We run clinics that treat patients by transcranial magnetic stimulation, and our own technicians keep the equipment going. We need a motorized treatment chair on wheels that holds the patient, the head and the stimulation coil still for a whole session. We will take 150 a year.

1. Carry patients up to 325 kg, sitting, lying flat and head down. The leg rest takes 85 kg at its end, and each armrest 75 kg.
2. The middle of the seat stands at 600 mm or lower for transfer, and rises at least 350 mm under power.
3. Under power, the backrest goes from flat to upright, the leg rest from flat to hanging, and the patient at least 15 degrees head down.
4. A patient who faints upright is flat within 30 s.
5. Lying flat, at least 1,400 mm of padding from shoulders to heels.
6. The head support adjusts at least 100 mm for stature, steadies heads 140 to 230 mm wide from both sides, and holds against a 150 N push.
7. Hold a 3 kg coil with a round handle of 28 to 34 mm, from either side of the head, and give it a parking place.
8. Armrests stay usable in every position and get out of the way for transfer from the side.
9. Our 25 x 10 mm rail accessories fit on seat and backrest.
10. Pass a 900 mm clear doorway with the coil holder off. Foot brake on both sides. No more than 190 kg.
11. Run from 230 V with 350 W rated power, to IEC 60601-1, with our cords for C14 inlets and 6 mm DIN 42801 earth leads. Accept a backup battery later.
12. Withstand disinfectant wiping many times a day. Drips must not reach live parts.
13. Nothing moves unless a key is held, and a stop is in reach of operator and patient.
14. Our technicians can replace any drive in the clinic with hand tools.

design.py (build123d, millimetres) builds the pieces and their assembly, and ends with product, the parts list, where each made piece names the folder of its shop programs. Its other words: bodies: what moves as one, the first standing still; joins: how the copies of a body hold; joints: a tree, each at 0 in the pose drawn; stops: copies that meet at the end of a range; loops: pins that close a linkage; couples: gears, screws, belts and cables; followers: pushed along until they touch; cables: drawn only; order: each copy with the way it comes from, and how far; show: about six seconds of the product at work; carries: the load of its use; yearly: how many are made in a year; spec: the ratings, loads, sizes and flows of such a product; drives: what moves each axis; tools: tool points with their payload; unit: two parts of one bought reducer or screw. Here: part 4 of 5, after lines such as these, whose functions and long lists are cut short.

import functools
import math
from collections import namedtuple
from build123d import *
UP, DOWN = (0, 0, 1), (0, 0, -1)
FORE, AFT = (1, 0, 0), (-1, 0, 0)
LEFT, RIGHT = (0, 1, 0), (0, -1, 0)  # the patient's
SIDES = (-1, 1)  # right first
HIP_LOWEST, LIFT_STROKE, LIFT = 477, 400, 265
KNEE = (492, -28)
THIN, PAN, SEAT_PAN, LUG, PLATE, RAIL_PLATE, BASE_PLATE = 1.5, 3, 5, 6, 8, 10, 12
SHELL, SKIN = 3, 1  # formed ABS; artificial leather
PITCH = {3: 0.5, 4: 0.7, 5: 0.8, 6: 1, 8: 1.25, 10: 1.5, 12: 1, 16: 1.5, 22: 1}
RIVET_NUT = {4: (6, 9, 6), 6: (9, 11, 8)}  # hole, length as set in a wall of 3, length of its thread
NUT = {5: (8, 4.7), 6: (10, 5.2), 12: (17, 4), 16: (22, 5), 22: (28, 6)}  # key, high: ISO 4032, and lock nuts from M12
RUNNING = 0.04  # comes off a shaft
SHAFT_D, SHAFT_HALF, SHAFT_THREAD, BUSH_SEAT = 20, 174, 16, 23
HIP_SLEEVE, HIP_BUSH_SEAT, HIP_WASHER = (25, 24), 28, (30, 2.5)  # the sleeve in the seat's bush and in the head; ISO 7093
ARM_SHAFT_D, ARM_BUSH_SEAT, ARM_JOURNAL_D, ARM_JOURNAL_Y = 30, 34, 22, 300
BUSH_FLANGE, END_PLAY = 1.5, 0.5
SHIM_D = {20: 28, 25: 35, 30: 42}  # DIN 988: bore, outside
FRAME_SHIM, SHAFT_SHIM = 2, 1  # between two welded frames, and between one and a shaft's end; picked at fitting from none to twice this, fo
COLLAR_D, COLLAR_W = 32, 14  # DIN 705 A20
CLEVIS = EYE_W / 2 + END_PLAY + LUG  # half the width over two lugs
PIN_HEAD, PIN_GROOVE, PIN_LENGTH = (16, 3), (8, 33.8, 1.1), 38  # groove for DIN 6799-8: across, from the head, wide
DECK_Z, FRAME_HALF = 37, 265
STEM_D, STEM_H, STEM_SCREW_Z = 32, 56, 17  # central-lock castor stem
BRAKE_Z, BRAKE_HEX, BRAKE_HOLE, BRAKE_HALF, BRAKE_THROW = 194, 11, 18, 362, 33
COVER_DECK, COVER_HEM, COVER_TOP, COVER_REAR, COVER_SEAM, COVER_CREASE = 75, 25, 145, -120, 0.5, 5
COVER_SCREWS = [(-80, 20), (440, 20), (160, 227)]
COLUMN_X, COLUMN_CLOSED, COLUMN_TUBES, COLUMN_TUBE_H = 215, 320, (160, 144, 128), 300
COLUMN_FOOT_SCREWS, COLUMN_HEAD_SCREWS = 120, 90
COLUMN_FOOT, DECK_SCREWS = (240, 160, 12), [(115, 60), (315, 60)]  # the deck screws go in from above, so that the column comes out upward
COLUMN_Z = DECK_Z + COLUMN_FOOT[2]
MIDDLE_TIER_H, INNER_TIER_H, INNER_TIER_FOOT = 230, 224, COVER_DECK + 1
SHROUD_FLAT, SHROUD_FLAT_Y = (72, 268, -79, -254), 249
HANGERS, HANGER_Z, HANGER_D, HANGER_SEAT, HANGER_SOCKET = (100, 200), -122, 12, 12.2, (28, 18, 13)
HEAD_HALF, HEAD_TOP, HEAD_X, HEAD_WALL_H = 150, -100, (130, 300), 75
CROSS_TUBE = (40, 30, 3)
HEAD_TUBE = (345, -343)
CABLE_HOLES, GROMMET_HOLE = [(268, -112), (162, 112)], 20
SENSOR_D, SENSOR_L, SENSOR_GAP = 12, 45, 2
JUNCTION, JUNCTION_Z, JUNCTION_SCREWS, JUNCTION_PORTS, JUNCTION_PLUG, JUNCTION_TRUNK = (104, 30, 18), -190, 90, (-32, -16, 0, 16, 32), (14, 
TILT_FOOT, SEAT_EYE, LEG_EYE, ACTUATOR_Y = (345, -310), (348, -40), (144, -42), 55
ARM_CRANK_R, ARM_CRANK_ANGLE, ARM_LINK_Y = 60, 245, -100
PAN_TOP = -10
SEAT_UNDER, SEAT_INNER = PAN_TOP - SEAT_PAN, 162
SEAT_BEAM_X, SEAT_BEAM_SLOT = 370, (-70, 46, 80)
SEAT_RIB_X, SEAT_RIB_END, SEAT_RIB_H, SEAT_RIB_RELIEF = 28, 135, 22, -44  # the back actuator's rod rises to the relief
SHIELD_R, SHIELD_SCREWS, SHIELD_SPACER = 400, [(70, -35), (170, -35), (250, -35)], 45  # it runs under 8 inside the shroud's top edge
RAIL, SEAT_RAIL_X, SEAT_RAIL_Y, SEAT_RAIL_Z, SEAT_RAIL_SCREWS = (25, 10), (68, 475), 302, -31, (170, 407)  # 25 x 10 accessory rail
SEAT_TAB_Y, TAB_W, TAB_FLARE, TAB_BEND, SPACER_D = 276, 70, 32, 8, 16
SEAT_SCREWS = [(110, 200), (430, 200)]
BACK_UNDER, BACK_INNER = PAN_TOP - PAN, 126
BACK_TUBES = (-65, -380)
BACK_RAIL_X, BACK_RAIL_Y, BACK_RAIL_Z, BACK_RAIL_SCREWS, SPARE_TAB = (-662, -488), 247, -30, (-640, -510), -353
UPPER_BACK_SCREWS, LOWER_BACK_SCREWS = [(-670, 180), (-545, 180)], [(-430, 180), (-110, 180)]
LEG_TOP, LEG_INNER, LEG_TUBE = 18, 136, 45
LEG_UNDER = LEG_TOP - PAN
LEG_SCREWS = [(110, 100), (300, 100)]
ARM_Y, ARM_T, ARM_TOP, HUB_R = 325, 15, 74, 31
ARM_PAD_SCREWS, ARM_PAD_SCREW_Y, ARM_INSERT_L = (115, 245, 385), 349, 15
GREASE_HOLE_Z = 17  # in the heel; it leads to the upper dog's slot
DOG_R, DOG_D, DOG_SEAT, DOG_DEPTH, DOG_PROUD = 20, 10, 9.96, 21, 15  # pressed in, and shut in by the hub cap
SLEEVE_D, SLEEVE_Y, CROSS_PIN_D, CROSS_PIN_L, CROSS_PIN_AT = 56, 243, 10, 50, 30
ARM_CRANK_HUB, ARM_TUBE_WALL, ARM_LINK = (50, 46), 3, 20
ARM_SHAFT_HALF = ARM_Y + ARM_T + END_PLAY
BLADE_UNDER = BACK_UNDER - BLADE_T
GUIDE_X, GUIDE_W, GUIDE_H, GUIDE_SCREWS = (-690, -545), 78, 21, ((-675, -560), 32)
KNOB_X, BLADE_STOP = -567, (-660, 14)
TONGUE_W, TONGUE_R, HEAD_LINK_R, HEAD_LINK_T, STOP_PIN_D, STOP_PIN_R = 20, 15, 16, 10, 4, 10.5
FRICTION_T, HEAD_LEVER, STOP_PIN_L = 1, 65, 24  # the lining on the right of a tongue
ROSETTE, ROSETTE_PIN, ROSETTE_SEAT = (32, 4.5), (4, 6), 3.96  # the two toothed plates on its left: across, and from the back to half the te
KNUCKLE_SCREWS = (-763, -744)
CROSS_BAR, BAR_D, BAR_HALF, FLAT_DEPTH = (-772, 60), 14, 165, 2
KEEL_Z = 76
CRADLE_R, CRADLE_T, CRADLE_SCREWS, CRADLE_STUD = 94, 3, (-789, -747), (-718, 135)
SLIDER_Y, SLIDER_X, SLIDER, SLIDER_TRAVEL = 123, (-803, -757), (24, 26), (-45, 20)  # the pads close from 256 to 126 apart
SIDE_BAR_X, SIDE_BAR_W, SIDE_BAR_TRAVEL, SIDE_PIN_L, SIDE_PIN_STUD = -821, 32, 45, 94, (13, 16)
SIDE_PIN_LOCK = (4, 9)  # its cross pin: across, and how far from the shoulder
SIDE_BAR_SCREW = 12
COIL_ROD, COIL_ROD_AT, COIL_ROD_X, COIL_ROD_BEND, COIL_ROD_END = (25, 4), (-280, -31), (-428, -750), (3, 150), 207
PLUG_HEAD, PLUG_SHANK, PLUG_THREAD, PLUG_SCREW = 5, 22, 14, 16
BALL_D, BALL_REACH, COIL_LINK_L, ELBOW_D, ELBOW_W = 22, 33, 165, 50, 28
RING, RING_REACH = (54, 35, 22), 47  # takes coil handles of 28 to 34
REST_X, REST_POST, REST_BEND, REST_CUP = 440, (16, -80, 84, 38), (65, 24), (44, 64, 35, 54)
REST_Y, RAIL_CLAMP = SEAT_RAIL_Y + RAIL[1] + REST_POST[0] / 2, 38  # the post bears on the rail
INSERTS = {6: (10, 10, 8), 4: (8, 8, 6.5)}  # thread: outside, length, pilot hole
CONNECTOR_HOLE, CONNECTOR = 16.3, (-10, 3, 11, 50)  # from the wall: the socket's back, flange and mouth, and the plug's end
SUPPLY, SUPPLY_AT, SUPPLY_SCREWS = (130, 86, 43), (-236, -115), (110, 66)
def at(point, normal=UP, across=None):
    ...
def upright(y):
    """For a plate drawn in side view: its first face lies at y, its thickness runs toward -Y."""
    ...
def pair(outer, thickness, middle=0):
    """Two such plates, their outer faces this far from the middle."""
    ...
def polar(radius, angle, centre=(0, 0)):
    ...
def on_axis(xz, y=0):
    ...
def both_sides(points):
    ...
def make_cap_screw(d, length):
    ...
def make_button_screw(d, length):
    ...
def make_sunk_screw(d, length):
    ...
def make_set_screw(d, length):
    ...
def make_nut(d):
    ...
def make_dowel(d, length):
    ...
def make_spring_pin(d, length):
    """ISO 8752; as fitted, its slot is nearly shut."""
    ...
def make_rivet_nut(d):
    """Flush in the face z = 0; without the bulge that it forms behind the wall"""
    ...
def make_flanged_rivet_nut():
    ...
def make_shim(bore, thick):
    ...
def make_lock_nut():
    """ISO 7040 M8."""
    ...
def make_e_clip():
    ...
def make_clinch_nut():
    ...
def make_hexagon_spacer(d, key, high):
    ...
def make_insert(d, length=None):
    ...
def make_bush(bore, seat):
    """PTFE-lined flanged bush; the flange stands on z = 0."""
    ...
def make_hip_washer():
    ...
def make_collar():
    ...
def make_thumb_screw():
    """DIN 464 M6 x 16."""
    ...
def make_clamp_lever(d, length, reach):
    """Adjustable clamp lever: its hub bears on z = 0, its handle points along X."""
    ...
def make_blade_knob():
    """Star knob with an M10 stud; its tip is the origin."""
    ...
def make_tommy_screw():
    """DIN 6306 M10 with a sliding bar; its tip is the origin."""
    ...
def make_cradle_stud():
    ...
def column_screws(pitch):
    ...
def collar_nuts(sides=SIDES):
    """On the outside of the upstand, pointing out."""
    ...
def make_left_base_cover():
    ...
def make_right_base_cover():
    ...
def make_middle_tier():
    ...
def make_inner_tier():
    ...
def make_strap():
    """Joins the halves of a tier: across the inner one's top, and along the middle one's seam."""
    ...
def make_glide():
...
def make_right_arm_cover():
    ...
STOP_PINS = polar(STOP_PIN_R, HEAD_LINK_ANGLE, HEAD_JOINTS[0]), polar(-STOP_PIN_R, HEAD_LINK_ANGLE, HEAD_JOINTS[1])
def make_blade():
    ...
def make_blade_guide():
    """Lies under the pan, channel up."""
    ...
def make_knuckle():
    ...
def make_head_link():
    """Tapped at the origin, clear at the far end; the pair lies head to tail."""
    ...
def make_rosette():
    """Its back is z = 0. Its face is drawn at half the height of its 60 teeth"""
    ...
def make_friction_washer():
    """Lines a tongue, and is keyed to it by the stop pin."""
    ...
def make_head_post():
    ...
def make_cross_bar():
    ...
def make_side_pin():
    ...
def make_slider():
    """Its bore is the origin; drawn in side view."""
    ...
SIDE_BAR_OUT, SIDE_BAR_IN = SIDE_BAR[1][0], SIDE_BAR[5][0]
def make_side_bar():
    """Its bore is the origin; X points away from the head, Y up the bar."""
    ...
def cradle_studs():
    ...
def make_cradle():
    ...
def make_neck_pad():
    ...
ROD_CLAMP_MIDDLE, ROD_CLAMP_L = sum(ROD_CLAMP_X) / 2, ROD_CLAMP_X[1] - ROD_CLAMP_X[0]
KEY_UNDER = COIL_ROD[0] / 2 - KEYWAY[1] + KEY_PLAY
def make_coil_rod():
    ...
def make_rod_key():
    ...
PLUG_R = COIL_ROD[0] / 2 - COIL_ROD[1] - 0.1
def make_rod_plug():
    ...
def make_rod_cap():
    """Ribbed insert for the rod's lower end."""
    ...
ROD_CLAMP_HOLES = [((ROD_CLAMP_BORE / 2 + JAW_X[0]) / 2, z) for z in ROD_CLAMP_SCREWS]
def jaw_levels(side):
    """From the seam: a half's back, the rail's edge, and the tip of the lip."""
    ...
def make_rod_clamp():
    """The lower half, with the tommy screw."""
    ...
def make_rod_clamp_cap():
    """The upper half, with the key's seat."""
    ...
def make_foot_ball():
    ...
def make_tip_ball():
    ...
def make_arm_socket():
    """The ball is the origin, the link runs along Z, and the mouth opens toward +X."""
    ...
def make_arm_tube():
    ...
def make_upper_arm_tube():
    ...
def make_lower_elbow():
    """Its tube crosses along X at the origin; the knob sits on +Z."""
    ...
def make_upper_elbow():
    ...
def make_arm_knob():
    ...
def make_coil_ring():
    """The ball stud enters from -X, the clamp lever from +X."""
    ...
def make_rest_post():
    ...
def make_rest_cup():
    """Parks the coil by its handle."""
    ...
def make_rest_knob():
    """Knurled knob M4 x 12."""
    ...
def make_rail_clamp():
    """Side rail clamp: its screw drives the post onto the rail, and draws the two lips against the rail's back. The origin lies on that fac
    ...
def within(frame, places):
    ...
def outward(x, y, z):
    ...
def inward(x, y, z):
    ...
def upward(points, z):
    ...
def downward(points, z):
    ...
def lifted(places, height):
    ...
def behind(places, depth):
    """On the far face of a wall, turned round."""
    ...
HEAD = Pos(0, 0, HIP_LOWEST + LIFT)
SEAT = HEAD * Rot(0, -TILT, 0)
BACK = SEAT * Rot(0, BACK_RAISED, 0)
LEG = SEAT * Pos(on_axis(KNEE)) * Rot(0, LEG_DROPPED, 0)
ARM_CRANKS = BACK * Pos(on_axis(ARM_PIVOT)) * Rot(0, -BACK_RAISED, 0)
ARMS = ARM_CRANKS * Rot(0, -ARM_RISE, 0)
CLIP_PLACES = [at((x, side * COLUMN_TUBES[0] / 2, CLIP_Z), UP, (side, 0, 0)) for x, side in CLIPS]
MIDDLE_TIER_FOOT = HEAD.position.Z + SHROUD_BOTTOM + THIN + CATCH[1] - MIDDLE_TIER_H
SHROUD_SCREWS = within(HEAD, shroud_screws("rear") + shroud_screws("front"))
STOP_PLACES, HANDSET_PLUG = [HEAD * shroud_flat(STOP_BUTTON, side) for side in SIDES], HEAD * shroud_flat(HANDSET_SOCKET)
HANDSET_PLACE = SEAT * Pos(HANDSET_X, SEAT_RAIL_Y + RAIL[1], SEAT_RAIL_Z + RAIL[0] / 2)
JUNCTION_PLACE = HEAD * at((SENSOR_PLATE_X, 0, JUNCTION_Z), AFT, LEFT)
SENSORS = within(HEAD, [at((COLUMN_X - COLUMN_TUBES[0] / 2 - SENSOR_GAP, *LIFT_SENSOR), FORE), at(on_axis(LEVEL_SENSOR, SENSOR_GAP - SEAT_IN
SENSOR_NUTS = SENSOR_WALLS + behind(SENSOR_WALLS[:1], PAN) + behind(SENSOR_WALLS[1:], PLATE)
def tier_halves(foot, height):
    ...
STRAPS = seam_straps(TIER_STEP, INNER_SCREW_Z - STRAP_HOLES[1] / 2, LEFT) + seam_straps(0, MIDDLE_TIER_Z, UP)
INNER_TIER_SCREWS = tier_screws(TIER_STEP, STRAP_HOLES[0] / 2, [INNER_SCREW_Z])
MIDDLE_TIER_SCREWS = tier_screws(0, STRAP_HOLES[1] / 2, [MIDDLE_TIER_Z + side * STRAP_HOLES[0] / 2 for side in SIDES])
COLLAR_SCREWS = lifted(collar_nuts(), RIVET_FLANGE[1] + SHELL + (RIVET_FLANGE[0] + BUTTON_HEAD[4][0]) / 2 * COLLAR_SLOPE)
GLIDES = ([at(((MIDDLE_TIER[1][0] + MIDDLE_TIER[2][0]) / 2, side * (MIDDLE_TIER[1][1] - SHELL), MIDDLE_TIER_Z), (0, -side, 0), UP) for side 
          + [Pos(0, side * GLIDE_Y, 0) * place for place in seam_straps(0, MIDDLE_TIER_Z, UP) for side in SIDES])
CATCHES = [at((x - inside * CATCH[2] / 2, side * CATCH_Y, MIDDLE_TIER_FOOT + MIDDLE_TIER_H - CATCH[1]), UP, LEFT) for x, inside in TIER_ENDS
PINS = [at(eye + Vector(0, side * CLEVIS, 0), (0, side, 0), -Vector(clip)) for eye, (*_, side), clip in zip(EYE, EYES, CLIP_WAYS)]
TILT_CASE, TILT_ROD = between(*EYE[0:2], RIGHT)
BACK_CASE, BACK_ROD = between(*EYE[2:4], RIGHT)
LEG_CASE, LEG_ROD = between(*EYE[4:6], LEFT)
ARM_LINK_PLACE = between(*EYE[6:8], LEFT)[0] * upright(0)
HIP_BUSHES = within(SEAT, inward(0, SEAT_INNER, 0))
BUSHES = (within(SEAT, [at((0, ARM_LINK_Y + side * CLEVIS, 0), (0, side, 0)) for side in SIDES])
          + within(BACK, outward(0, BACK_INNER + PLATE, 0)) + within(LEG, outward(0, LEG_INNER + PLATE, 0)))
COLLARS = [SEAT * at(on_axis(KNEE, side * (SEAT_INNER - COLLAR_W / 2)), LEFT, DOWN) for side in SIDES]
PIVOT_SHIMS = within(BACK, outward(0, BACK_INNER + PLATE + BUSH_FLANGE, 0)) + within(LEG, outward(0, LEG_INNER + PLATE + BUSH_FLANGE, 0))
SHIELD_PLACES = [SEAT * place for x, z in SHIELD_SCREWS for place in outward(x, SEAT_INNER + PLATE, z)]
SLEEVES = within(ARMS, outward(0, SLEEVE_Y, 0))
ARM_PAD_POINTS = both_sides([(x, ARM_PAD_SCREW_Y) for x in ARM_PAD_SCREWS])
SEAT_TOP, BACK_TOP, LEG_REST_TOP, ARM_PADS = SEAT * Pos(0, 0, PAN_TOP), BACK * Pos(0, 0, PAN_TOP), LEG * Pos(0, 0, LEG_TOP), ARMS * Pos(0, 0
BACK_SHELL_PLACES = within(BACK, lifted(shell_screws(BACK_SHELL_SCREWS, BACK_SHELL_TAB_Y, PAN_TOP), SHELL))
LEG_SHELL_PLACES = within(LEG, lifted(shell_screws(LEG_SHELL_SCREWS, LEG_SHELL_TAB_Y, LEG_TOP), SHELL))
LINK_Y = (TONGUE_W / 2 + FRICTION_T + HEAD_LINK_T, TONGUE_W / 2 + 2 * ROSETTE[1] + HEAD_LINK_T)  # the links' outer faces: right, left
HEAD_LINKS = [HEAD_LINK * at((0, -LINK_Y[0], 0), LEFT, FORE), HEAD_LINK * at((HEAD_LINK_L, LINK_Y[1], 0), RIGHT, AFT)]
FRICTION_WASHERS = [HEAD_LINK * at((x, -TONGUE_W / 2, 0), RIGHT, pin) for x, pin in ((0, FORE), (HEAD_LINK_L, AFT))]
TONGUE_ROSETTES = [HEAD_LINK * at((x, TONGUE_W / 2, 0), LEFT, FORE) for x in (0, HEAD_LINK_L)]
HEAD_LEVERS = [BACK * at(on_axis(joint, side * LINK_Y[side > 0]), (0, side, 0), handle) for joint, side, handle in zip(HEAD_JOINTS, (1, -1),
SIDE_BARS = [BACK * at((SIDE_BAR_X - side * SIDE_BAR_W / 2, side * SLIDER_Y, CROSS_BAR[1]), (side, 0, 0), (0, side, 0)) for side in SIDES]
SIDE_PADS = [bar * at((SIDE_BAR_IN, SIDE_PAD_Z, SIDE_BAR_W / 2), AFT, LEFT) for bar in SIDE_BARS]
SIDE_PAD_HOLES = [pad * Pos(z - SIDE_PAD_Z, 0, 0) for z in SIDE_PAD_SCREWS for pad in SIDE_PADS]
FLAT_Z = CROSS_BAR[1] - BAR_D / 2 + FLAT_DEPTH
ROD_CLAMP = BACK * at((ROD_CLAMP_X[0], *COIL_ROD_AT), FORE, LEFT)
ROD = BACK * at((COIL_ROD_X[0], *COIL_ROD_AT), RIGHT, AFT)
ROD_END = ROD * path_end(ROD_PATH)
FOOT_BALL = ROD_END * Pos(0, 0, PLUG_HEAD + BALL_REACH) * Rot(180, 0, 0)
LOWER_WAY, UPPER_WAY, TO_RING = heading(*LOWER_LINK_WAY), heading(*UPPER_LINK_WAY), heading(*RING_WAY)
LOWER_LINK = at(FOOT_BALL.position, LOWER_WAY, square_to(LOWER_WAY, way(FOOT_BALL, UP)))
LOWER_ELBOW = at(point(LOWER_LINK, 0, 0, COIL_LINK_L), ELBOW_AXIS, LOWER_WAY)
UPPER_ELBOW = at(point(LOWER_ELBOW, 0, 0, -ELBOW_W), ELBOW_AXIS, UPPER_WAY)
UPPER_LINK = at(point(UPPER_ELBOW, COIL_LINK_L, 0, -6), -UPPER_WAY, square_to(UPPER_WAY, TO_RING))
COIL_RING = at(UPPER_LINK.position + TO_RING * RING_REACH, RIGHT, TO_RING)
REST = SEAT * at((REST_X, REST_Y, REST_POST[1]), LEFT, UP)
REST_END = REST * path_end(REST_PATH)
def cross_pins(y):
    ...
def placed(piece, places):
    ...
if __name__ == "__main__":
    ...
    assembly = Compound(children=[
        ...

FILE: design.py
        Pos(COLUMN_X, 0, COLUMN_Z + 16 + LIFT / 2) * make_column_stage(),  # Column stage-1
        Pos(COLUMN_X, 0, COLUMN_Z + 16 + LIFT) * make_column_ram(),  # Column ram-1
        *placed(make_sunk_screw(10, 25), downward(column_screws(COLUMN_FOOT_SCREWS), DECK_Z)),  # Column foot screw
        *placed(make_cap_screw(10, 25), upward(both_sides(DECK_SCREWS), COLUMN_Z)),  # Deck screw
        *placed(make_sunk_screw(10, 25), within(HEAD, upward(column_screws(COLUMN_HEAD_SCREWS), HEAD_TOP))),  # Column head screw
        *placed(make_cable_clip(), CLIP_PLACES),  # Cable clip
        *placed(make_hexagon_spacer(5, 10, COVER_DECK - SHELL - DECK_Z), upward(both_sides(COVER_SCREWS), DECK_Z)),  # Cover spacer
        Pos() * make_right_base_cover(),  # Right base cover-1
        Pos() * make_left_base_cover(),  # Left base cover-1
        *placed(make_button_screw(5, 12), upward(both_sides(COVER_SCREWS), COVER_DECK)),  # Cover screw
        *placed(make_inner_tier(), tier_halves(INNER_TIER_FOOT, INNER_TIER_H)),  # Inner tier
        *placed(make_middle_tier(), tier_halves(MIDDLE_TIER_FOOT, MIDDLE_TIER_H)),  # Middle tier
        *placed(make_strap(), STRAPS),  # Strap
        *placed(make_button_screw(4, 6), INNER_TIER_SCREWS),  # Inner tier screw
        *placed(make_button_screw(4, 6), MIDDLE_TIER_SCREWS),  # Middle tier screw
        *placed(make_flanged_rivet_nut(), collar_nuts()),  # Tier foot nut
        *placed(make_button_screw(4, 12), COLLAR_SCREWS),  # Tier foot screw
        *placed(make_glide(), GLIDES),  # Glide
        *placed(make_catch(), CATCHES),  # Catch

        HEAD * Pos(0, 0, HEAD_TOP) * make_head_plate(),  # Head plate-1
        *placed(make_head_wall(), [HEAD * at((x, 0, HEAD_TOP), FORE, LEFT) for x in (HEAD_X[0] - LUG, HEAD_X[1])]),  # Head wall
        *placed(make_head_side(), within(HEAD, pair(HEAD_HALF + PLATE, PLATE))),  # Head side
        HEAD * Pos(on_axis(HEAD_TUBE)) * make_head_tube(),  # Head tube-1
        *placed(make_foot_lug(), within(HEAD, pair(CLEVIS, LUG))),  # Foot lug
        *placed(make_grommet(), within(HEAD, upward(CABLE_HOLES, HEAD_TOP))),  # Grommet
        *placed(make_hanger(), [HEAD * place for x in HANGERS for place in outward(x, HEAD_HALF + PLATE, HANGER_Z)]),  # Hanger
        *placed(make_hanger_socket(), [HEAD * place for x in HANGERS for place in inward(x, SHROUD_FLAT_Y, HANGER_Z)]),  # Hanger socket
        HEAD * make_right_shroud(),  # Right shroud-1
        HEAD * make_left_shroud(),  # Left shroud-1
        HEAD * make_rear_panel(),  # Rear panel-1
        HEAD * make_front_panel(),  # Front panel-1
        *placed(make_clinch_nut(), behind(SHROUD_SCREWS, PANEL_SET_IN + THIN)),  # Panel nut
        *placed(make_button_screw(4, 8), lifted(SHROUD_SCREWS, SHELL - 0.15)),  # Shroud screw

        HEAD * at((SENSOR_PLATE_X, 0, 0), FORE, LEFT) * make_sensor_plate(),  # Sensor plate-1
        SENSORS[0] * make_sensor(),  # Lift sensor-1
        SENSORS[1] * make_sensor(),  # Level sensor-1
        *placed(make_nut(SENSOR_D), SENSOR_NUTS),  # Sensor nut
        JUNCTION_PLACE * make_junction_box(),  # Junction box-1
        *placed(make_button_screw(4, 25), [JUNCTION_PLACE * Pos(side * JUNCTION_SCREWS / 2, 0, JUNCTION[2]) for side in SIDES]),  # Junction screw
        *placed(make_stop_button(), STOP_PLACES),  # Stop button
        *placed(make_nut(22), behind(STOP_PLACES, SHELL)),  # Stop button nut
        HANDSET_PLUG * make_panel_socket(),  # Handset socket-1
        *placed(make_nut(16), behind([HANDSET_PLUG], SHELL)),  # Handset socket nut
        HANDSET_PLUG * make_lead_plug(),  # Handset plug-1
        HANDSET_PLACE * make_handset(),  # Handset-1

        *placed(make_pivot_shaft(), [HEAD * upright(0), SEAT * Pos(on_axis(KNEE)) * upright(0)]),  # Pivot shaft
        *placed(make_hip_sleeve(), within(HEAD, outward(0, HEAD_HALF + PLATE, 0))),  # Hip sleeve
        *placed(make_bush(HIP_SLEEVE[0], HIP_BUSH_SEAT), HIP_BUSHES),  # Hip bush
        *placed(make_shim(HIP_SLEEVE[0], FRAME_SHIM), lifted(HIP_BUSHES, BUSH_FLANGE)),  # Hip shim
        *placed(make_shim(SHAFT_D, FRAME_SHIM), PIVOT_SHIMS),  # Pivot shim
        *placed(make_shim(SHAFT_D, SHAFT_SHIM), within(HEAD, inward(0, SHAFT_HALF, 0))),  # Sleeve shim
        *placed(make_hip_washer(), within(HEAD, outward(0, SHAFT_HALF, 0))),  # Hip washer
        *placed(make_button_screw(10, 16), within(HEAD, outward(0, SHAFT_HALF + HIP_WASHER[1], 0))),  # Hip screw
        *placed(make_bush(SHAFT_D, BUSH_SEAT), BUSHES),  # Pivot bush
        *placed(make_collar(), COLLARS),  # Collar
        *placed(make_set_screw(6, 6), [collar * at((COLLAR_D / 2 - RUNNING / 2, 0, 0), FORE) for collar in COLLARS]),  # Collar screw
        *placed(make_clevis_pin(), PINS),  # Clevis pin
        *placed(make_e_clip(), lifted(PINS, -PIN_GROOVE[1] - 1.05)),  # Pin clip
        TILT_CASE * make_short_actuator(),  # Tilt actuator-1
        TILT_ROD * make_short_actuator_rod(),  # Tilt actuator rod-1
        BACK_CASE * make_back_actuator(),  # Back actuator-1
        BACK_ROD * make_back_actuator_rod(),  # Back actuator rod-1
        LEG_CASE * make_short_actuator(),  # Leg actuator-1
        LEG_ROD * make_short_actuator_rod(),  # Leg actuator rod-1

        SEAT * make_seat_pan(),  # Seat pan-1
        *placed(make_seat_side(), within(SEAT, pair(SEAT_INNER + PLATE, PLATE))),  # Seat side
        SEAT * at((SEAT_BEAM_X, 0, 0), FORE, LEFT) * make_seat_beam(),  # Seat beam-1
        SEAT * at((SEAT_RIB_X, 0, 0), FORE, LEFT) * make_seat_rib(),  # Seat rib-1
        *placed(make_seat_lug(), within(SEAT, pair(CLEVIS, LUG) + pair(CLEVIS, LUG, ACTUATOR_Y))),  # Seat lug
        *placed(make_leg_actuator_lug(), within(SEAT, pair(CLEVIS, LUG, -ACTUATOR_Y))),  # Leg actuator lug
        *placed(make_link_lug(), within(SEAT, pair(CLEVIS, LUG, ARM_LINK_Y))),  # Link lug
        SEAT * make_apron(),  # Apron-1
        SEAT * upright(-SEAT_INNER - PLATE) * make_sensor_flag(),  # Sensor flag-1
        *placed(make_hexagon_spacer(4, 7, SHIELD_SPACER), SHIELD_PLACES),  # Shield spacer
        SEAT * make_right_shield(),  # Right shield-1
        SEAT * make_left_shield(),  # Left shield-1
        *placed(make_button_screw(4, 8), lifted(SHIELD_PLACES, SHIELD_SPACER + THIN)),  # Shield screw
        SEAT * make_hip_guard(),  # Hip guard-1
        *placed(make_button_screw(5, 10), within(SEAT, guard_screws())),  # Hip guard screw
        *placed(make_seat_rail(), within(SEAT, outward(0, SEAT_RAIL_Y + RAIL[1], SEAT_RAIL_Z))),  # Seat rail
        *placed(make_seat_rail_spacer(), [SEAT * place for x in SEAT_RAIL_SCREWS for place in inward(x, SEAT_RAIL_Y, SEAT_RAIL_Z)]),  # Seat rail spacer
        *placed(make_sunk_screw(8, 40), [SEAT * place for x in SEAT_RAIL_SCREWS for place in outward(x, SEAT_RAIL_Y + RAIL[1], SEAT_RAIL_Z)]),  # Seat rail screw
        *placed(make_lock_nut(), [SEAT * place for x in SEAT_RAIL_SCREWS for place in inward(x, SEAT_TAB_Y + TAB_BEND, SEAT_RAIL_Z)]),  # Seat rail nut
        SEAT_TOP * make_seat_board(),  # Seat board-1
        SEAT_TOP * make_seat_foam(),  # Seat foam-1
        SEAT_TOP * make_seat_cover(),  # Seat cover-1
        *placed(make_insert(6), within(SEAT_TOP, upward(both_sides(SEAT_SCREWS), 0))),  # Seat insert
        *placed(make_button_screw(6, 12), within(SEAT, downward(both_sides(SEAT_SCREWS), SEAT_UNDER))),  # Seat screw

        BACK * make_back_pan(),  # Back pan-1
        *placed(make_back_side(), within(BACK, pair(BACK_INNER + PLATE, PLATE))),  # Back side
        *placed(make_back_tube(), [BACK * Pos(x, 0, BACK_UNDER - CROSS_TUBE[1] / 2) for x in BACK_TUBES]),  # Back tube
        *placed(make_back_yoke(), [BACK * at((x, 0, 0), FORE, LEFT) for x in BACK_RAIL_SCREWS]),  # Back yoke
        *placed(make_back_crank(), within(BACK, pair(CLEVIS, LUG, ACTUATOR_Y))),  # Back crank
        *placed(make_rivet_nut(4), lifted(BACK_SHELL_PLACES, -SHELL)),  # Back shell nut
        BACK * make_back_shell(),  # Back shell-1
        *placed(make_button_screw(4, 12), BACK_SHELL_PLACES),  # Back shell screw
        *placed(make_back_rail(), within(BACK, outward(0, BACK_RAIL_Y + RAIL[1], BACK_RAIL_Z))),  # Back rail
        *placed(make_sunk_screw(6, 25), [BACK * place for x in BACK_RAIL_SCREWS for place in outward(x, BACK_RAIL_Y + RAIL[1], BACK_RAIL_Z)]),  # Back rail screw
        BACK_TOP * make_lower_back_board(),  # Lower back board-1
        BACK_TOP * make_lower_back_foam(),  # Lower back foam-1
        BACK_TOP * make_lower_back_cover(),  # Lower back cover-1
        *placed(make_insert(6), within(BACK_TOP, upward(both_sides(LOWER_BACK_SCREWS), 0))),  # Lower back insert
        BACK_TOP * make_upper_back_board(),  # Upper back board-1
        BACK_TOP * make_upper_back_foam(),  # Upper back foam-1
        BACK_TOP * make_upper_back_cover(),  # Upper back cover-1
        *placed(make_insert(6), within(BACK_TOP, upward(both_sides(UPPER_BACK_SCREWS), 0))),  # Upper back insert
        *placed(make_button_screw(6, 12), within(BACK, downward(both_sides(LOWER_BACK_SCREWS + UPPER_BACK_SCREWS), BACK_UNDER))),  # Back screw

        LEG * make_leg_pan(),  # Leg pan-1
        *placed(make_leg_side(), within(LEG, pair(LEG_INNER + PLATE, PLATE))),  # Leg side
        LEG * Pos(LEG_TUBE, 0, LEG_UNDER - CROSS_TUBE[1] / 2) * make_leg_tube(),  # Leg tube-1
        *placed(make_leg_crank(), within(LEG, pair(CLEVIS, LUG, -ACTUATOR_Y))),  # Leg crank
        *placed(make_rivet_nut(4), lifted(LEG_SHELL_PLACES, -SHELL)),  # Leg shell nut
        LEG * make_leg_shell(),  # Leg shell-1
        *placed(make_button_screw(4, 12), LEG_SHELL_PLACES),  # Leg shell screw
        LEG_REST_TOP * make_leg_board(),  # Leg board-1
        LEG_REST_TOP * make_leg_foam(),  # Leg foam-1
        LEG_REST_TOP * make_leg_cover(),  # Leg cover-1
        *placed(make_insert(6), within(LEG_REST_TOP, upward(both_sides(LEG_SCREWS), 0))),  # Leg insert
        *placed(make_button_screw(6, 12), within(LEG, downward(both_sides(LEG_SCREWS), LEG_UNDER))),  # Leg screw

        ARMS * upright(0) * make_arm_shaft(),  # Arm shaft-1
        *placed(make_bush(ARM_SHAFT_D, ARM_BUSH_SEAT), within(ARMS, outward(0, BACK_INNER + PLATE, 0))),  # Arm bush
        *placed(make_arm_crank_hub(), within(ARMS, pair(ARM_TUBE_HALF + ARM_CRANK_HUB[1], ARM_CRANK_HUB[1]))),  # Arm crank hub
        ARMS * upright(0) * make_arm_crank_tube(),  # Arm crank tube-1
        *placed(make_arm_crank(), within(ARM_CRANKS, pair(CLEVIS, LUG, ARM_LINK_Y))),  # Arm crank
        *placed(make_spring_pin(CROSS_PIN_D, CROSS_PIN_L), cross_pins(-ARM_LINK_Y)),  # Crank pin
        ARM_LINK_PLACE * make_arm_link(),  # Arm link-1
        *placed(make_shim(ARM_SHAFT_D, SHAFT_SHIM), within(ARMS, inward(0, ARM_SPACER_Y, 0))),  # Arm shim
        *placed(make_arm_spacer(), within(ARMS, outward(0, ARM_SPACER_Y, 0))),  # Arm spacer
        *placed(make_arm_sleeve(), SLEEVES),  # Arm sleeve
        *placed(make_spring_pin(CROSS_PIN_D, CROSS_PIN_L), cross_pins(SLEEVE_Y + CROSS_PIN_AT)),  # Sleeve pin
        *placed(make_dowel(DOG_D, DOG_DEPTH + DOG_PROUD), [sleeve * Pos(*polar(DOG_R, angle), SLEEVE_L - DOG_DEPTH) for angle in DOG_ANGLES for sleeve in SLEEVES]),  # Dog
        *placed(make_hub_cap(), within(ARMS, outward(0, ARM_SHAFT_HALF, 0))),  # Hub cap
        *placed(make_arm(), within(ARMS, pair(ARM_Y + ARM_T, ARM_T))),  # Arm
        *placed(make_button_screw(5, 6), [ARMS * at((-HUB_R, side * (ARM_Y + ARM_T / 2), GREASE_HOLE_Z), AFT) for side in SIDES]),  # Grease screw
        *placed(make_arm_plate(), [ARM_PADS * Rot(180, 0, 0), ARM_PADS * Pos(0, 0, -PAN)]),  # Arm plate
        ARM_PADS * make_right_arm_board(),  # Right arm board-1
        ARM_PADS * make_right_arm_foam(),  # Right arm foam-1
        ARM_PADS * make_right_arm_cover(),  # Right arm cover-1
        ARM_PADS * make_left_arm_board(),  # Left arm board-1
        ARM_PADS * make_left_arm_foam(),  # Left arm foam-1
        ARM_PADS * make_left_arm_cover(),  # Left arm cover-1
        *placed(make_insert(6, ARM_INSERT_L), within(ARM_PADS, upward(ARM_PAD_POINTS, 0))),  # Arm insert
        *placed(make_button_screw(6, 16), within(ARM_PADS, downward(ARM_PAD_POINTS, -PAN))),  # Arm screw

        BACK * Pos(0, 0, BACK_UNDER) * make_blade_guide(),  # Blade guide-1
        *placed(make_button_screw(5, 12), within(BACK, upward(guide_screws(), PAN_TOP))),  # Guide screw
        BACK * at((KNOB_X, 0, BLADE_UNDER), DOWN) * make_blade_knob(),  # Blade knob-1
        BACK * at((*BLADE_STOP, BACK_UNDER - GUIDE_H), DOWN) * make_set_screw(6, 20),  # Blade stop screw-1
        BACK * Pos(0, 0, BACK_UNDER) * make_blade(),  # Blade-1
        BACK * upright(TONGUE_W / 2) * make_knuckle(),  # Knuckle-1
        *placed(make_sunk_screw(6, 16), [BACK * Pos(x, 0, BACK_UNDER) for x in KNUCKLE_SCREWS]),  # Knuckle screw
        *placed(make_spring_pin(STOP_PIN_D, STOP_PIN_L), [BACK * at(on_axis(pin, 2 - LINK_Y[0]), LEFT) for pin in STOP_PINS]),  # Stop pin
        *placed(make_friction_washer(), FRICTION_WASHERS),  # Friction washer
        *placed(make_rosette(), TONGUE_ROSETTES),  # Tongue rosette
        *placed(make_rosette(), behind(TONGUE_ROSETTES, -2 * ROSETTE[1])),  # Link rosette
        *placed(make_head_link(), HEAD_LINKS),  # Head link
        *placed(make_clamp_lever(8, 50, HEAD_LEVER), HEAD_LEVERS),  # Head clamp lever
        BACK * upright(TONGUE_W / 2) * make_head_post(),  # Head post-1
        BACK * Pos(on_axis(CROSS_BAR)) * upright(0) * make_cross_bar(),  # Cross bar-1
        BACK * at((CROSS_BAR[0], 0, FLAT_Z - 8), DOWN) * make_set_screw(6, 8),  # Cross bar screw-1
        BACK * make_cradle(),  # Cradle-1
        *placed(make_button_screw(5, 10), [BACK * Pos(x, 0, KEEL_Z + CRADLE_T + 0.1) for x in CRADLE_SCREWS]),  # Cradle screw
        *placed(make_cradle_stud(), within(BACK, cradle_studs())),  # Cradle stud
        BACK * make_neck_pad(),  # Neck pad-1
        *placed(make_slider(), [BACK * Pos(on_axis(CROSS_BAR)) * upright(side * SLIDER_Y + SLIDER[0] / 2) for side in SIDES]),  # Slider
        *placed(make_thumb_screw(), within(BACK, downward(both_sides([(CROSS_BAR[0], SLIDER_Y)]), FLAT_Z - 16))),  # Slider thumb screw
        *placed(make_side_pin(), [BACK * at((SLIDER_X[0], side * SLIDER_Y, CROSS_BAR[1]), AFT, RIGHT) for side in SIDES]),  # Side pin
        *placed(make_spring_pin(SIDE_PIN_LOCK[0], SLIDER[0]), within(BACK, outward(SLIDER_X[0] + SIDE_PIN_LOCK[1], SLIDER_Y - SLIDER[0] / 2, CROSS_BAR[1]))),  # Side pin lock
        *placed(make_side_bar(), SIDE_BARS),  # Side bar
        *placed(make_sunk_screw(4, 10), [bar * at((SIDE_BAR_OUT, SIDE_BAR_SCREW, SIDE_BAR_W / 2), FORE) for bar in SIDE_BARS]),  # Side bar screw
        *placed(make_thumb_screw(), within(BACK, downward(both_sides([(SIDE_BAR_X, SLIDER_Y)]), FLAT_Z - 16))),  # Side bar thumb screw
        *placed(make_side_pad_board(), SIDE_PADS),  # Side pad board
        *placed(make_side_pad_foam(), SIDE_PADS),  # Side pad foam
        *placed(make_side_pad_cover(), SIDE_PADS),  # Side pad cover
        *placed(make_insert(4), SIDE_PAD_HOLES),  # Side pad insert
        *placed(make_sunk_screw(4, 16), behind(SIDE_PAD_HOLES, SIDE_BAR_OUT - SIDE_BAR_IN)),  # Side pad screw

        ROD_CLAMP * make_rod_clamp(),  # Rod clamp-1
        ROD_CLAMP * make_rod_clamp_cap(),  # Rod clamp cap-1
        ROD_CLAMP * at((0, KEY_UNDER, ROD_CLAMP_L / 2), LEFT, UP) * make_rod_key(),  # Rod key-1
        *placed(make_button_screw(5, 40), [ROD_CLAMP * at((x, jaw_levels(-1)[0], z), RIGHT) for x, z in ROD_CLAMP_HOLES]),  # Rod clamp screw
        BACK * at((ROD_CLAMP_MIDDLE, COIL_ROD_AT[0], COIL_ROD_AT[1] - COIL_ROD[0] / 2), DOWN, FORE) * make_tommy_screw(),  # Tommy screw-1
        ROD * make_coil_rod(),  # Coil rod-1
        ROD_END * make_rod_plug(),  # Rod plug-1
        ROD_END * at((PLUG_R + 4, 0, -PLUG_SCREW), FORE) * make_set_screw(4, 4),  # Rod plug screw-1
        ROD * at((0, 0, 0), AFT) * make_rod_cap(),  # Rod cap-1
        FOOT_BALL * make_foot_ball(),  # Foot ball-1
        *placed(make_arm_socket(), [LOWER_LINK, UPPER_LINK]),  # Ball socket
        LOWER_LINK * make_arm_tube(),  # Lower arm tube-1
        LOWER_ELBOW * make_lower_elbow(),  # Lower elbow-1
        LOWER_ELBOW * Pos(0, 0, ELBOW_W / 2 + 12) * make_arm_knob(),  # Elbow knob-1
        UPPER_ELBOW * make_upper_elbow(),  # Upper elbow-1
        UPPER_LINK * make_upper_arm_tube(),  # Upper arm tube-1
        at(UPPER_LINK.position, TO_RING) * make_tip_ball(),  # Tip ball-1
        COIL_RING * Pos(0, 0, -RING[2] / 2) * make_coil_ring(),  # Coil ring-1
        COIL_RING * at((RING[0] / 2 + 2, 0, 0), FORE, LEFT) * make_clamp_lever(6, 20, 42),  # Ring clamp lever-1
        SEAT * Pos(REST_X, SEAT_RAIL_Y, SEAT_RAIL_Z) * make_rail_clamp(),  # Rail clamp-1
        SEAT * at((REST_X, REST_Y + REST_POST[0] / 2 + 16, SEAT_RAIL_Z), LEFT) * make_thumb_screw(),  # Rail clamp thumb screw-1
        REST * make_rest_post(),  # Rest post-1

        REST_END * make_rest_cup(),  # Rest cup-1
        REST_END * at((0, REST_CUP[0] / 2 + 1, REST_CUP[1] / 2), LEFT) * make_rest_knob(),  # Rest cup screw-1
    ])


# ---- Bill of materials: name, then count and what it is
STEEL, STRONG_STEEL, SHEET_STEEL, STAINLESS, ALUMINIUM = "mild steel S235", "structural steel S355", "steel DC01", "stainless steel 304", "aluminium 6061-T6"
SHAFT_STEEL = "alloy steel 42CrMo4"  # bar bought quenched and tempered, 750 MPa yield
WHITE, WHITE_ABS, BLUE, BLACK, GREY = "#f2f1ec paint", "#f2f1ec plastic", "#2e8cb2 plastic", "black plastic", "#dcdcd6 plastic"
CASTOR_UNIT = "central-lock swivel castor 125, 32 stem, steel fork, detented cam for an 11 hexagon, 180 kg"
WHEEL_UNIT = "wheel 75 x 40, polyurethane tread on a steel core, 15 bronze-bushed bore, 400 kg"
PEDAL_UNIT = "rocker brake pedal for an 11 hexagon, with a red and a green tip"
COLUMN_UNIT = "lifting column, linear actuator with a telescopic lead screw, 24 V 150 W motor, brake, Hall encoder and end switches, 6 kN, 1400 N m of bending on preloaded pads, 12 mm/s, stroke 400"
ACTUATOR = "linear actuator, 24 V {} W worm gearmotor, brake, Hall encoder and end switches, {} kN, {} mm/s, stroke {}"
TILT_UNIT, BACK_UNIT, LEG_UNIT = ACTUATOR.format(100, 6, 8, 125), ACTUATOR.format(150, 12, 4.4, 130), ACTUATOR.format(100, 6, 8, 110)
ARM_UNIT = "jointed friction arm, one knob clamps both balls and the elbow, M8 studs, 6 kg"
STOP_UNIT = "emergency stop button 22, 24 V 3 A, normally closed, with its nut"
SENSOR_UNIT = "inductive proximity switch M12 x 1, 4 mm on all metals, 24 V 200 mA, PNP, normally {}, with its lead"
ROSETTE_UNIT = "pair of serrated locking plates 32, 60 teeth, each with two 4 mm drive pins, 60 N m"
FUSE_UNIT = "panel fuse holder for 6.3 x 32, with its nut and a T16A fuse, 32 V"
HANDSET_UNIT = "wired handset, 24 V, eight hold-to-run keys and a latching stop, spring clip for a 25 x 10 rail, coiled lead"


def thread(d, start, end, male=False):
    return {"male": male, "d": d, "pitch": PITCH[d], "from": list(start), "to": list(end)}


def bore(d, z0, z1, x=0, y=0):
    return thread(d, (x, y, z0), (x, y, z1))


def stud(d, z0, z1):
    return thread(d, (0, 0, z0), (0, 0, z1), True)


def made(count, material, finish, *threads):
    return count, {"material": material, "finish": finish} | ({"threads": list(threads)} if threads else {})


def standard(count, size, finish="zinc steel"):
    return count, {"bought": size, "finish": finish}


def bought(count, what, material, finish, grams, *threads):
    return count, {"bought": what, "material": material, "finish": finish, "grams": grams} | ({"threads": list(threads)} if threads else {})


def inserts(count, d, length=None):
    outside, length = INSERTS[d][0], length or INSERTS[d][1]
    return bought(count, f"screw-in insert for wood M{d} x {length}", "steel", "zinc steel", 3, bore(d, 0, length), stud(outside, 0, length) | {"pitch": -2})


def rivet_nuts(count, d, head="flush"):
    _, length, threaded = RIVET_NUT[d]
    return bought(count, f"knurled blind rivet nut M{d}, {head} head", "steel", "zinc steel", {4: 1, 6: 3}[d], bore(d, threaded - length, -length))


def spring_pins(count, d, length, material="spring steel"):
    return bought(count, f"spring pin ISO 8752 {d} x {length}", material, "steel", round(d * d * length / 260, 1))


def shims(count, d, thick):
    return bought(count, f"shim ring DIN 988 {d} x {SHIM_D[d]} x {thick}", "steel", "steel", round((SHIM_D[d] ** 2 - d * d) * thick / 162, 1))


def lock_washers(count, d):
    return bought(count, f"serrated lock washer DIN 6798 A for M{d}", "steel", "zinc steel", 0.3)


def lock_nuts(count):
    return bought(count, "gland lock nut M16 x 1.5", "PA6", BLACK, 2, bore(16, 0, NUT[16][1]))


def sockets(count, what):
    return bought(count, f"coded panel socket M16, IP67, {what}, with its pigtail", "PA6 V0", BLACK, 14, stud(16, 0, CONNECTOR[0]), stud(16, *CONNECTOR[1:3]))


def plugs(count):
    return bought(count, "coded cable plug M16, IP67, 8 poles, 24 V 10 A", "PA6 V0", BLACK, 18, bore(16, CONNECTOR[1] + 1, CONNECTOR[2]))


def sensor(contact):
    return bought(1, SENSOR_UNIT.format(contact), "brass", "nickel", 25, stud(SENSOR_D, -0.5, 5 - SENSOR_L))


def upholstery(name, count=1):
    return {f"{name} board": made(count, "plywood", "plywood"), f"{name} foam": made(count, "foam", "#e8dfb8 plastic"), f"{name} cover": made(count, "leather", BLUE)}


def thumb_screws(count):
    return bought(count, "knurled thumb screw DIN 464 M6 x 16", STAINLESS, STAINLESS, 26, stud(6, 0, -16))


BILL = {
    "Base plate": made(1, STEEL, WHITE), "Side rail": made(2, STEEL, WHITE), "Fork lug": made(2, STEEL, WHITE), "Rear beam": made(1, STEEL, WHITE), "Castor socket": made(2, STEEL, WHITE),
    "Beam nut": rivet_nuts(4, 6),
    "Castor stem": bought(2, CASTOR_UNIT, "steel", "zinc steel", 380, thread(8, (0, STEM_D / 2, STEM_SCREW_Z), (0, -STEM_D / 2, STEM_SCREW_Z))),
    "Castor cam": bought(2, CASTOR_UNIT, "steel", "zinc steel", 30),
    "Castor fork": bought(2, CASTOR_UNIT, "steel", "#dcdcd6 paint", 900),
    "Castor wheel": bought(2, CASTOR_UNIT, "PA6", "#b9b7ae plastic", 200),
    "Castor tyre": bought(2, CASTOR_UNIT, "TPU", "#55535a plastic", 150),
    "Castor screw": standard(2, "ISO7380 M8x20"),
    "Front wheel": bought(2, WHEEL_UNIT, "steel", "zinc steel", 680),
    "Front tyre": bought(2, WHEEL_UNIT, "TPU", "#55535a plastic", 85),
    "Wheel sleeve": made(2, STAINLESS, STAINLESS), "Axle screw": standard(2, "ISO4762 M10x65"),
    "Brake bar": made(1, "steel C45", "zinc steel"),
    "Pedal": bought(2, PEDAL_UNIT, "PA6-GF30", GREY, 130, thread(6, (0, 10, -12), (0, 10, -BRAKE_HEX / 2))),
    "Red pedal tip": bought(2, PEDAL_UNIT, "TPE", "#c8323c plastic", 4),
    "Green pedal tip": bought(2, PEDAL_UNIT, "TPE", "#3c9072 plastic", 4),
    "Pedal screw": standard(2, "ISO4026 M6x6"),
    "Hood": made(1, STAINLESS, STAINLESS), "Cheek": made(2, STAINLESS, STAINLESS), "Hood screw": standard(2, "ISO7380 M6x12"),
    "Hood earth screw": standard(1, "ISO7380 M5x10"), "Hood earth nut": standard(1, "ISO4032 M5"),
    "Rear post": made(2, STAINLESS, STAINLESS), "Rear rail": made(1, STAINLESS, STAINLESS), "Rear rail screw": standard(2, "ISO10642 M6x45"),

    "Tray": made(1, SHEET_STEEL, "#d9e8ee paint"), "Floor nut": standard(4, "CLINCH M5"), "Tray floor screw": standard(4, "ISO7380 M5x16"),
    "Standoff": standard(8, "STANDOFF M3x8"), "Control board": made(1, "FR4", "green plastic"), "Board screw": standard(8, "ISO7380 M3x6"),
    "Power supply": bought(1, "enclosed medical power supply, 100 to 240 V in, 24 V 350 W out, with fan and covered terminals", "aluminium", "aluminium", 650,
                           *[bore(3, 0, 6, x - SUPPLY_AT[0], y - SUPPLY_AT[1]) for x, y in supply_screws()]),
    "Supply screw": standard(4, "ISO7380 M3x6"),
    "Mains inlet": bought(1, "mains inlet IEC 60320 C14, 250 V 6 A, with two T5A fuses and a two-pole switch", "PA6 V0", BLACK, 45),
    "Inlet nut": standard(2, "CLINCH M4"), "Inlet screw": standard(2, "ISO7380 M4x8"),
    "Earth stud": bought(1, "equipotential stud DIN 42801 M6", "brass", "nickel", 12, stud(6, 0, -14)), "Protective earth screw": standard(1, "ISO7380 M6x16"),
    "Earth nut": standard(3, "ISO4032 M6"), "Earth washer": lock_washers(3, 6), "Frame earth washer": lock_washers(1, 5), "Frame earth screw": standard(1, "ISO7380 M5x10"),
    "Gland": standard(1, "GLAND M16", BLACK), "Gland nut": lock_nuts(1),
    "Lead socket": sockets(5, "8 poles, 24 V 10 A"), "Lead plug": plugs(5), "Battery socket": sockets(1, "2 poles, 24 V 16 A"), "Socket nut": lock_nuts(6),
    "Battery socket cap": bought(1, "screw cap for an M16 socket, IP67", "PA6 V0", BLACK, 3, bore(16, CONNECTOR[1] + 1, CONNECTOR[2])),
    "Battery fuse holder": bought(1, FUSE_UNIT, "PA6 V0", BLACK, 14, stud(12, 0, -12)), "Fuse holder nut": bought(1, FUSE_UNIT, "PA6 V0", BLACK, 1, bore(12, 0, NUT[12][1])),
    "Changeover relay": bought(1, "changeover relay ISO 7588, 24 V coil with diode, contacts 24 V 30 A, with a mounting tab", "PA6 V0", BLACK, 35),
    "Relay screw": standard(1, "ISO7380 M5x12"), "Relay nut": standard(1, "ISO4032 M5"),
    "Antenna window": made(1, "ABS V0", "#d9e8ee plastic"), "Lid": made(1, "ABS V0", "#d9e8ee plastic"), "Lid nut": standard(4, "CLINCH M4"), "Lid screw": standard(4, "ISO7380 M4x8"),

    "Column base": bought(1, COLUMN_UNIT, "aluminium", "aluminium", 6000, *[bore(10, 0, 15, x - COLUMN_X, y) for x, y in column_screws(COLUMN_FOOT_SCREWS)]),
    "Column stage": bought(1, COLUMN_UNIT, "aluminium", "aluminium", 2800),
    "Column ram": bought(1, COLUMN_UNIT, "aluminium", "aluminium", 3400, *[bore(10, COLUMN_CLOSED - 16, COLUMN_CLOSED - 36, x - COLUMN_X, y) for x, y in column_screws(COLUMN_HEAD_SCREWS)]),
    "Column foot": made(1, STEEL, WHITE), "Deck screw": standard(4, "ISO4762 M10x25"), "Column foot screw": standard(4, "ISO10642 M10x25"), "Column head screw": standard(4, "ISO10642 M10x25"),
    "Cable clip": bought(4, "self-adhesive cable clip for 7 mm", "PA6", BLACK, 3),
    "Cover spacer": bought(6, "hexagon spacer M5 x 35, male and female", "steel", "zinc steel", 23, stud(5, 0, -8), bore(5, 35, 23)),
    "Right base cover": made(1, "ABS", WHITE_ABS), "Left base cover": made(1, "ABS", WHITE_ABS), "Cover screw": standard(6, "ISO7380 M5x12"),
    "Inner tier": made(2, "ABS", WHITE_ABS), "Middle tier": made(2, "ABS", WHITE_ABS), "Strap": made(4, STEEL, WHITE), "Catch": made(4, "ABS", WHITE_ABS),
    "Glide": bought(6, "self-adhesive strip of soft felt 15 x 6, 220 long", "felt", "felt", 4),
    "Inner tier screw": standard(4, "ISO7380 M4x6"), "Middle tier screw": standard(8, "ISO7380 M4x6"), "Tier foot nut": rivet_nuts(4, 4, "flat"), "Tier foot screw": standard(4, "ISO7380 M4x12"),

    "Head plate": made(1, STEEL, WHITE), "Head wall": made(2, STEEL, WHITE),
    "Head side": made(2, STEEL, WHITE),
    "Head tube": made(1, STEEL, WHITE), "Foot lug": made(2, STEEL, WHITE),
    "Grommet": bought(2, "slit grommet for a 20 hole in 8 plate", "rubber", "black rubber", 4),
    "Hanger": made(4, STEEL, WHITE), "Hanger socket": made(4, "ABS", WHITE_ABS),
    "Right shroud": made(1, "ABS", WHITE_ABS), "Left shroud": made(1, "ABS", WHITE_ABS), "Rear panel": made(1, SHEET_STEEL, WHITE), "Front panel": made(1, SHEET_STEEL, WHITE),
    "Panel nut": standard(14, "CLINCH M4"), "Shroud screw": standard(14, "ISO7380 M4x8"),

    "Sensor plate": made(1, STEEL, WHITE), "Lift sensor": sensor("closed"), "Level sensor": sensor("open"),
    "Sensor nut": bought(4, "lock nut M12 x 1", "brass", "nickel", 4, bore(SENSOR_D, 0, NUT[SENSOR_D][1])),
    "Junction box": bought(1, "passive junction box, IP67, 24 V 2 A, five coded M12 ports with their plugs, and an eight-core lead", "PA6 V0", BLACK, 110), "Junction screw": standard(2, "ISO7380 M4x25"),
    "Stop button": bought(2, STOP_UNIT, "PA6", "#c8323c plastic", 45, stud(22, 0, -12)),
    "Stop button nut": bought(2, STOP_UNIT, "PA6", BLACK, 3, bore(22, 0, NUT[22][1])),
    "Handset socket": sockets(1, "8 poles, 24 V 10 A"), "Handset socket nut": lock_nuts(1), "Handset plug": plugs(1), "Handset": bought(1, HANDSET_UNIT, "ABS", GREY, 190),

    "Pivot shaft": made(2, SHAFT_STEEL, "steel"),
    "Hip sleeve": made(2, SHAFT_STEEL, "blackened steel"), "Hip bush": bought(2, "PTFE-lined flanged bush 25 x 28 x 9.5", "steel", "bronze", 14),
    "Hip shim": shims(2, HIP_SLEEVE[0], FRAME_SHIM), "Pivot shim": shims(4, SHAFT_D, FRAME_SHIM), "Sleeve shim": shims(2, SHAFT_D, SHAFT_SHIM), "Arm shim": shims(2, ARM_SHAFT_D, SHAFT_SHIM),
    "Hip washer": bought(2, "large washer ISO 7093 M10", "steel", "zinc steel", 12), "Hip screw": standard(2, "ISO7380 M10x16"),
    "Pivot bush": bought(6, "PTFE-lined flanged bush 20 x 23 x 9.5", "steel", "bronze", 11),
    "Collar": bought(2, "shaft collar DIN 705 A20", "steel", "zinc steel", 52, thread(6, (COLLAR_D / 2, 0, 0), (SHAFT_D / 2, 0, 0))), "Collar screw": standard(2, "ISO4026 M6x6"),
    "Clevis pin": made(8, SHAFT_STEEL, "blackened steel"), "Pin clip": standard(8, "DIN6799 8"),
    "Tilt actuator": bought(1, TILT_UNIT, "PA6-GF30", GREY, 1500), "Tilt actuator rod": bought(1, TILT_UNIT, STAINLESS, STAINLESS, 350),
    "Back actuator": bought(1, BACK_UNIT, "aluminium", "#dcdcd6 paint", 2200), "Back actuator rod": bought(1, BACK_UNIT, STAINLESS, STAINLESS, 450),
    "Leg actuator": bought(1, LEG_UNIT, "PA6-GF30", GREY, 1500), "Leg actuator rod": bought(1, LEG_UNIT, STAINLESS, STAINLESS, 350),

    "Seat pan": made(1, STRONG_STEEL, WHITE), "Seat side": made(2, STRONG_STEEL, WHITE), "Seat beam": made(1, STEEL, WHITE), "Seat rib": made(1, STEEL, WHITE),
    "Seat lug": made(4, STEEL, WHITE), "Leg actuator lug": made(2, STEEL, WHITE), "Link lug": made(2, STRONG_STEEL, WHITE),
    "Apron": made(1, SHEET_STEEL, WHITE), "Sensor flag": made(1, STEEL, WHITE), "Right shield": made(1, SHEET_STEEL, WHITE), "Left shield": made(1, SHEET_STEEL, WHITE),
    "Shield spacer": bought(6, "hexagon spacer M4 x 45, male and female", "steel", "zinc steel", 15, stud(4, 0, -8), bore(4, SHIELD_SPACER, SHIELD_SPACER - 12)),
    "Shield screw": standard(6, "ISO7380 M4x8"), "Hip guard": made(1, STEEL, WHITE), "Hip guard screw": standard(3, "ISO7380 M5x10"),
    "Seat rail": made(2, STAINLESS, STAINLESS), "Seat rail spacer": made(4, STAINLESS, STAINLESS), "Seat rail screw": standard(4, "ISO10642 M8x40"), "Seat rail nut": standard(4, "ISO7040 M8"),
    **upholstery("Seat"), "Seat insert": inserts(4, 6), "Seat screw": standard(4, "ISO7380 M6x12"),

    "Back pan": made(1, STRONG_STEEL, WHITE), "Back side": made(2, STRONG_STEEL, WHITE), "Back tube": made(2, STRONG_STEEL, WHITE), "Back yoke": made(2, STRONG_STEEL, WHITE), "Back crank": made(2, STRONG_STEEL, WHITE),
    "Back shell": made(1, "ABS", WHITE_ABS), "Back shell nut": rivet_nuts(4, 4), "Back shell screw": standard(4, "ISO7380 M4x12"),
    "Back rail": made(2, STAINLESS, STAINLESS), "Back rail screw": standard(4, "ISO10642 M6x25"),
    **upholstery("Lower back"), "Lower back insert": inserts(4, 6), **upholstery("Upper back"), "Upper back insert": inserts(4, 6), "Back screw": standard(8, "ISO7380 M6x12"),

    "Leg pan": made(1, STRONG_STEEL, WHITE), "Leg side": made(2, STEEL, WHITE), "Leg tube": made(1, STEEL, WHITE), "Leg crank": made(2, STEEL, WHITE),
    "Leg shell": made(1, "ABS", WHITE_ABS), "Leg shell nut": rivet_nuts(4, 4), "Leg shell screw": standard(4, "ISO7380 M4x12"),
    **upholstery("Leg"), "Leg insert": inserts(4, 6), "Leg screw": standard(4, "ISO7380 M6x12"),

    "Arm shaft": made(1, SHAFT_STEEL, "steel", *[bore(10, side * ARM_SHAFT_HALF, side * (ARM_SHAFT_HALF - SHAFT_THREAD)) for side in SIDES]),
    "Arm bush": bought(2, "PTFE-lined flanged bush 30 x 34 x 9.5", "steel", "bronze", 20),
    "Arm crank hub": made(2, STRONG_STEEL, WHITE), "Arm crank tube": made(1, STEEL, WHITE), "Arm crank": made(2, STEEL, WHITE), "Crank pin": spring_pins(2, CROSS_PIN_D, CROSS_PIN_L), "Arm link": made(1, STEEL, "zinc steel"),
    "Arm spacer": made(2, STEEL, WHITE), "Arm sleeve": made(2, STRONG_STEEL, WHITE), "Sleeve pin": spring_pins(2, CROSS_PIN_D, CROSS_PIN_L), "Dog": bought(4, "hardened dowel pin ISO 8734 10 x 36", "bearing steel 100Cr6", "steel", 22),
    "Hub cap": made(2, ALUMINIUM, WHITE, stud(10, -3, -13)), "Arm": made(2, STRONG_STEEL, WHITE), "Grease screw": standard(2, "ISO7380 M5x6"), "Arm plate": made(2, STRONG_STEEL, WHITE),
    **upholstery("Right arm"), **upholstery("Left arm"), "Arm insert": inserts(6, 6, ARM_INSERT_L), "Arm screw": standard(6, "ISO7380 M6x16"),

    "Blade guide": made(1, ALUMINIUM, "aluminium"), "Guide screw": standard(4, "ISO7380 M5x12"),
    "Blade knob": bought(1, "star knob 60 with an M10 x 60 stud", "aluminium", "chrome", 130, stud(10, 0, 60)), "Blade stop screw": standard(1, "ISO4026 M6x20"),
    "Blade": made(1, STAINLESS, STAINLESS), "Knuckle": made(1, ALUMINIUM, "aluminium"), "Knuckle screw": standard(2, "ISO10642 M6x16"), "Stop pin": spring_pins(2, STOP_PIN_D, STOP_PIN_L, "stainless spring steel 301"),
    "Friction washer": made(2, "phenolic laminate", "#4a3526 plastic"),
    "Tongue rosette": bought(2, ROSETTE_UNIT, "sintered stainless steel", STAINLESS, 25), "Link rosette": bought(2, ROSETTE_UNIT, "sintered stainless steel", STAINLESS, 25),
    "Head link": made(2, ALUMINIUM, "aluminium"), "Head clamp lever": bought(2, "adjustable clamp lever 65, M8 x 50", "zinc", "chrome", 99, stud(8, 0, -50)),
    "Head post": made(1, ALUMINIUM, "aluminium"), "Cross bar": made(1, STAINLESS, STAINLESS), "Cross bar screw": standard(1, "ISO4026 M6x8"),
    "Cradle": made(1, "aluminium 5052-H32", WHITE), "Cradle screw": standard(2, "ISO7380 M5x10"),
    "Cradle stud": bought(2, "press stud for a head strap", STAINLESS, STAINLESS, 1), "Neck pad": made(1, "foam", BLUE),
    "Slider": made(2, ALUMINIUM, "aluminium"), "Slider thumb screw": thumb_screws(2), "Side pin": made(2, STAINLESS, STAINLESS), "Side pin lock": spring_pins(2, 4, 24, "stainless spring steel 301"),
    "Side bar": made(2, ALUMINIUM, "aluminium"), "Side bar screw": standard(2, "ISO10642 M4x10"), "Side bar thumb screw": thumb_screws(2),
    **upholstery("Side pad", 2), "Side pad insert": inserts(4, 4), "Side pad screw": standard(4, "ISO10642 M4x16"),

    "Rod clamp": made(1, ALUMINIUM, "aluminium"), "Rod clamp cap": made(1, ALUMINIUM, "aluminium"), "Rod clamp screw": standard(2, "ISO7380 M5x40"),
    "Rod key": bought(1, "parallel key DIN 6885 A 6 x 6 x 28", "stainless steel 420", STAINLESS, 7.5),
    "Tommy screw": bought(1, "tommy screw DIN 6306 M10", STAINLESS, STAINLESS, 85, stud(10, 0, 15)),
    "Coil rod": made(1, STAINLESS, STAINLESS), "Rod plug": made(1, STAINLESS, STAINLESS), "Rod plug screw": standard(1, "ISO4026 M4x4"), "Rod cap": bought(1, "ribbed end insert for a 25 x 4 tube", "LDPE", GREY, 3),
    "Foot ball": bought(1, ARM_UNIT, "steel", "chrome", 60, stud(8, BALL_REACH, BALL_REACH + 8)),
    "Ball socket": bought(2, ARM_UNIT, "aluminium", BLACK, 80), "Lower arm tube": bought(1, ARM_UNIT, "steel", STAINLESS, 130),
    "Lower elbow": bought(1, ARM_UNIT, "aluminium", BLACK, 170), "Elbow knob": bought(1, ARM_UNIT, "PA6", BLACK, 80),
    "Upper elbow": bought(1, ARM_UNIT, "aluminium", BLACK, 140), "Upper arm tube": bought(1, ARM_UNIT, "steel", STAINLESS, 110),
    "Tip ball": bought(1, ARM_UNIT, "steel", "chrome", 55, stud(8, 21, 29)),
    "Coil ring": made(1, ALUMINIUM, "aluminium"), "Ring clamp lever": bought(1, "adjustable clamp lever M6 x 20 with a plastic tip", "PA6-GF30", BLACK, 20, stud(6, 0, -20)),
    "Rail clamp": bought(1, "side rail clamp for a 25 x 10 rail and a 16 post", STAINLESS, STAINLESS, 220, thread(6, (0, RAIL_CLAMP, 0), (0, RAIL_CLAMP - 11, 0))), "Rail clamp thumb screw": thumb_screws(1),
    "Rest post": made(1, STAINLESS, STAINLESS), "Rest cup": made(1, STAINLESS, STAINLESS), "Rest cup screw": bought(1, "knurled knob M4 x 12", "PA6", BLACK, 4, stud(4, 0, -12))}


def every(*names):
    return [f"{name}-{k + 1}" for name in names for k in range(BILL[name][0])]


def some(name, *numbers):
    return [f"{name}-{number}" for number in numbers]


def of_side(side, *names):
    """Copies alternate: odd on the right, even on the left."""
    return [copy for name in names for copy in every(name)[side > 0::2]]


def cushion(name):
    return f"{name} board", f"{name} foam", f"{name} cover"


HANDS = {-1: "right", 1: "left"}
BODIES = {
    "base": [],
    "brake": every("Brake bar", "Castor cam", "Pedal", "Red pedal tip", "Green pedal tip", "Pedal screw"),
    "column stage": every("Column stage"),
    "middle tier": every("Middle tier", "Middle tier screw", "Glide", "Catch") + some("Strap", 3, 4),
    "head": every("Column ram", "Column head screw", "Head plate", "Head wall", "Head side", "Head tube", "Foot lug", "Grommet", "Hanger", "Hanger socket", "Right shroud", "Left shroud",
                  "Rear panel", "Front panel", "Panel nut", "Shroud screw", "Sensor plate", "Lift sensor", "Level sensor", "Sensor nut", "Junction box", "Junction screw", "Stop button", "Stop button nut",
                  "Handset socket", "Handset socket nut", "Handset plug", "Hip sleeve", "Sleeve shim", "Hip washer", "Hip screw") + some("Pivot shaft", 1) + some("Clevis pin", 1) + some("Pin clip", 1),
